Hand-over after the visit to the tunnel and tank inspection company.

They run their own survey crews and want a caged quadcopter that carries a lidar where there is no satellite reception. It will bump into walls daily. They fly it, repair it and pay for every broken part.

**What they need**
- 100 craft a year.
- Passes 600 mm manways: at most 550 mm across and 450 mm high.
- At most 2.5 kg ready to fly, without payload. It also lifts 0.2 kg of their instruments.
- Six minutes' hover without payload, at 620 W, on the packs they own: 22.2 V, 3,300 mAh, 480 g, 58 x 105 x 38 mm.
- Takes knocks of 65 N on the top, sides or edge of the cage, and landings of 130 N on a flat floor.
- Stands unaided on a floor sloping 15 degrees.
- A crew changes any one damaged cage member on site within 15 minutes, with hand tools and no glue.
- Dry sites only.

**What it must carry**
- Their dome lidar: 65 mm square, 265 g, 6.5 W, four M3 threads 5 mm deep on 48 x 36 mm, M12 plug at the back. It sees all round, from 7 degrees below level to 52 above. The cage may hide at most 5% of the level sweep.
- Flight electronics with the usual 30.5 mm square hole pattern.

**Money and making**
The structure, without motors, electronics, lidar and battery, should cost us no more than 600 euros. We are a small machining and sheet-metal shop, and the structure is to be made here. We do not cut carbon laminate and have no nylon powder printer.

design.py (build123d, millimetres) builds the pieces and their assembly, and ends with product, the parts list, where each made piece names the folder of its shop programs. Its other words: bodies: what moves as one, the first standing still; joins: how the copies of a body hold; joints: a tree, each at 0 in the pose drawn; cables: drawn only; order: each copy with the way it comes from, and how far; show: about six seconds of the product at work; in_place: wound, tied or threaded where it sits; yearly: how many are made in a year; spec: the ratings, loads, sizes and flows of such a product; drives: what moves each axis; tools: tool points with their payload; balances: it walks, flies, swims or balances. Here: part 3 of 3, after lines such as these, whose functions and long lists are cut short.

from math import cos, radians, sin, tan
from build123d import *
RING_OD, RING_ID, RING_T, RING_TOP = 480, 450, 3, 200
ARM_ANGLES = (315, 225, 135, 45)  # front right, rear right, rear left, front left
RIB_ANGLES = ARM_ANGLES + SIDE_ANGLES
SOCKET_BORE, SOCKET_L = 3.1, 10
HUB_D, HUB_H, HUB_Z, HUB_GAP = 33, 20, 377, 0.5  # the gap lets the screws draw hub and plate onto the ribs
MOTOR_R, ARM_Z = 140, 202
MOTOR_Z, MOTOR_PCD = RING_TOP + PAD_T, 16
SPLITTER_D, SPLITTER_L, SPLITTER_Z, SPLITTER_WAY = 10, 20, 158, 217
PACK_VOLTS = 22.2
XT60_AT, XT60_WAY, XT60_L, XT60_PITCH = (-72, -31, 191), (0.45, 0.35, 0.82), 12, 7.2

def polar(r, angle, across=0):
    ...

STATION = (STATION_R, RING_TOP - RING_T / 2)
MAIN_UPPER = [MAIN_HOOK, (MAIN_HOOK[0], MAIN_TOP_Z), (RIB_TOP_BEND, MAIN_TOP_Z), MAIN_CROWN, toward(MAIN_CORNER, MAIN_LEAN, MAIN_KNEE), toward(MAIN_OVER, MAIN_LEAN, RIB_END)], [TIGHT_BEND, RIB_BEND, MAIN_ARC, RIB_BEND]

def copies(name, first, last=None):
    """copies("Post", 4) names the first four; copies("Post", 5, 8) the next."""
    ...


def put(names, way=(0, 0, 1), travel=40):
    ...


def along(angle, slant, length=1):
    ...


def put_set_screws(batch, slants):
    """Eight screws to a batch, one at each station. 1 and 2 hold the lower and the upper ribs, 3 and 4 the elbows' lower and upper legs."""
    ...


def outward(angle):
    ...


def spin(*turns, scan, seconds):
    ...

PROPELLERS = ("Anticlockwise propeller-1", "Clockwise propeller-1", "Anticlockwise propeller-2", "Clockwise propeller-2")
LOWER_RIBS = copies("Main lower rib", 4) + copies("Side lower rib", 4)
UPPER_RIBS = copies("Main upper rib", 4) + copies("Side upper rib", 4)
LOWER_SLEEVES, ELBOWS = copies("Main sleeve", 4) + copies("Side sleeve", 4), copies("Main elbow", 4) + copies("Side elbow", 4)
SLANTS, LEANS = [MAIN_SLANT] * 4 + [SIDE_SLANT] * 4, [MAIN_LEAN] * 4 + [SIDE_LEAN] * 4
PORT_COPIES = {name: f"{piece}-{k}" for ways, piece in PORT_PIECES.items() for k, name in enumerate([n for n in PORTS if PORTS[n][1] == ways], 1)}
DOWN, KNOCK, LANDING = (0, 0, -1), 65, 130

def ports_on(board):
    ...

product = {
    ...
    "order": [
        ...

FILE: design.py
        {"group": "computer deck", "steps": [
            {"group": "computer", "steps": [
                put("Computer-1"), put(ports_on("Computer-1")), put("Power port-1"), put(PORT_COPIES["fan"], DOWN), put("Cooler-1", DOWN), put(copies("Cooler screw", 4), DOWN),
            ]},
            put("Bottom deck-1"), put(copies("Computer spacer", 4)), put(copies("Short screw", 13, 16), DOWN),
            put("@computer"), put(copies("Standoff", 5, 8)), put("Data radio-1"), put(copies("Deck screw", 5, 8)),
            put(["Flow camera-1", "Camera port-1"]), put(copies("Short screw", 17, 18), DOWN), put(copies("USB plug", 2), (-1, 0, 0)),
            put("Payload pad-1"), put("Aerial-2", DOWN), {"put": ["Deck tie-1"], "in_place": "tied"},
        ]},
        put("@computer deck", DOWN, 60), put(copies("Tray pillar", 4), DOWN),
        put("Battery tray-1", DOWN), put(copies("Short screw", 19, 22), DOWN), put(copies("Battery pad", 2), DOWN), put("End pad-1", (0, 1, 0), 10), put("End pad-2", (0, -1, 0), 10),
        {"group": "top deck", "steps": [put("Top deck-1"), put(copies("Standoff", 4)), put(copies("Lock nut", 9, 12), DOWN)]},
        put("@top deck"), put(copies("Deck screw", 4)),
        {"group": "lidar", "steps": [put(["Lidar body-1", "Lidar dome-1", "Lidar scanner-1"]), put("Lidar mount-1", DOWN), put(copies("Short screw", 5, 8), DOWN)]},
        put("@lidar"), put(copies("Short screw", 4)),
        put(["Lidar plug-1", "Lidar plug nut-1"], (-1, 0, 0)),
        put("Lead splitter-1", (*polar(1, SPLITTER_WAY), 0), 80), {"put": ["Splitter tie-1"], "in_place": "tied"},
        # The lower cage is built on its foot, where hooks and clips set each rib; the elbows then pin it to the ring
        {"group": "lower cage", "steps": [
            put("Foot hub-1"), put(copies("Foot nut", 4)), put(LOWER_RIBS, DOWN), put("Foot plate-1", DOWN), put(copies("Foot screw", 4), DOWN),
            put("Foot ring-1", DOWN), put(copies("Foot clip", 8), travel=20), put(copies("Clip screw", 16), DOWN),
            *[put(name, along(a, slant)) for name, a, slant in zip(LOWER_SLEEVES, RIB_ANGLES, SLANTS)], *put_set_screws(1, SLANTS),
        ]},
        put("@lower cage", DOWN, 150),
        *[put(name, along(a, slant)) for name, a, slant in zip(ELBOWS, RIB_ANGLES, SLANTS)], *put_set_screws(3, SLANTS),
        *[put(name, along(a, lean), 20) for name, a, lean in zip(copies("Main sleeve", 5, 12), RIB_ANGLES, LEANS)], *put_set_screws(4, LEANS),
        *[{"put": [name], "path": [along(a, lean, SOCKET_L + 1), [0, 0, 60]]} for name, a, lean in zip(UPPER_RIBS, RIB_ANGLES, LEANS)], *put_set_screws(2, LEANS),
        {"put": ["Hub plate-1"], "path": [[0, 0, -20], [280, 0, 0]]}, put("Top hub-1"), put(copies("Hub screw", 4)),
        # Battery and propellers go in and out through the cage's wide gaps
        put("Battery-1", (1, 0, 0), 290), {"put": copies("Battery strap", 2), "in_place": "threaded"},
        *[{"put": [name], "path": [[0, 0, 15], [0, -polar(MOTOR_R, a)[1], 0], [outward(a), 0, 0]]} for name, a in zip(PROPELLERS, ARM_ANGLES)],
        put(copies("Propeller nut", 4), travel=15),
        put("XT60 socket-1", [-v for v in XT60_WAY], 20),
    ],
    "show": [
        spin(0.5, 0.5, 0.5, 0.5, scan=1, seconds=1),
        spin(4, 4, 4, 4, scan=3, seconds=1.5),
        spin(6, 8, 8, 6, scan=5, seconds=1.2),
        spin(10, 12, 10, 8, scan=7, seconds=1.2),
        spin(14, 14, 14, 10, scan=9, seconds=1.2),
    ],
    "spec": {
        "size": [RING_OD, RING_OD, HUB_Z + HUB_H], "grams": 2300, "volts": PACK_VOLTS, "watts": 665, "run_hours": 0.1,
        # A rotor's full thrust; knocks of almost three times the take-off weight on the crown, the ring and the ribs; a landing of almost six times
        "loads": [
            {"on": "Motor seat-1", "newtons": 13, "way": [0, 0, 1], "at": [*polar(MOTOR_R, ARM_ANGLES[0]), MOTOR_Z]},
            {"on": "Top hub-1", "newtons": KNOCK, "way": [0, 0, -1], "at": [0, 0, HUB_Z + HUB_H]},
            {"on": "Equator ring-1", "newtons": KNOCK, "way": [-1, 0, 0], "at": [RING_OD / 2, 0, STATION[1]]},
            {"on": "Main upper rib-1", "newtons": KNOCK, "way": along(ARM_ANGLES[0], 60, -1), "at": [*polar(MAIN_UPPER[0][-2][0], ARM_ANGLES[0]), MAIN_UPPER[0][-2][1]]},
            {"on": "Foot ring-1", "newtons": LANDING, "way": [0, 0, 1]},
        ],
    },
}
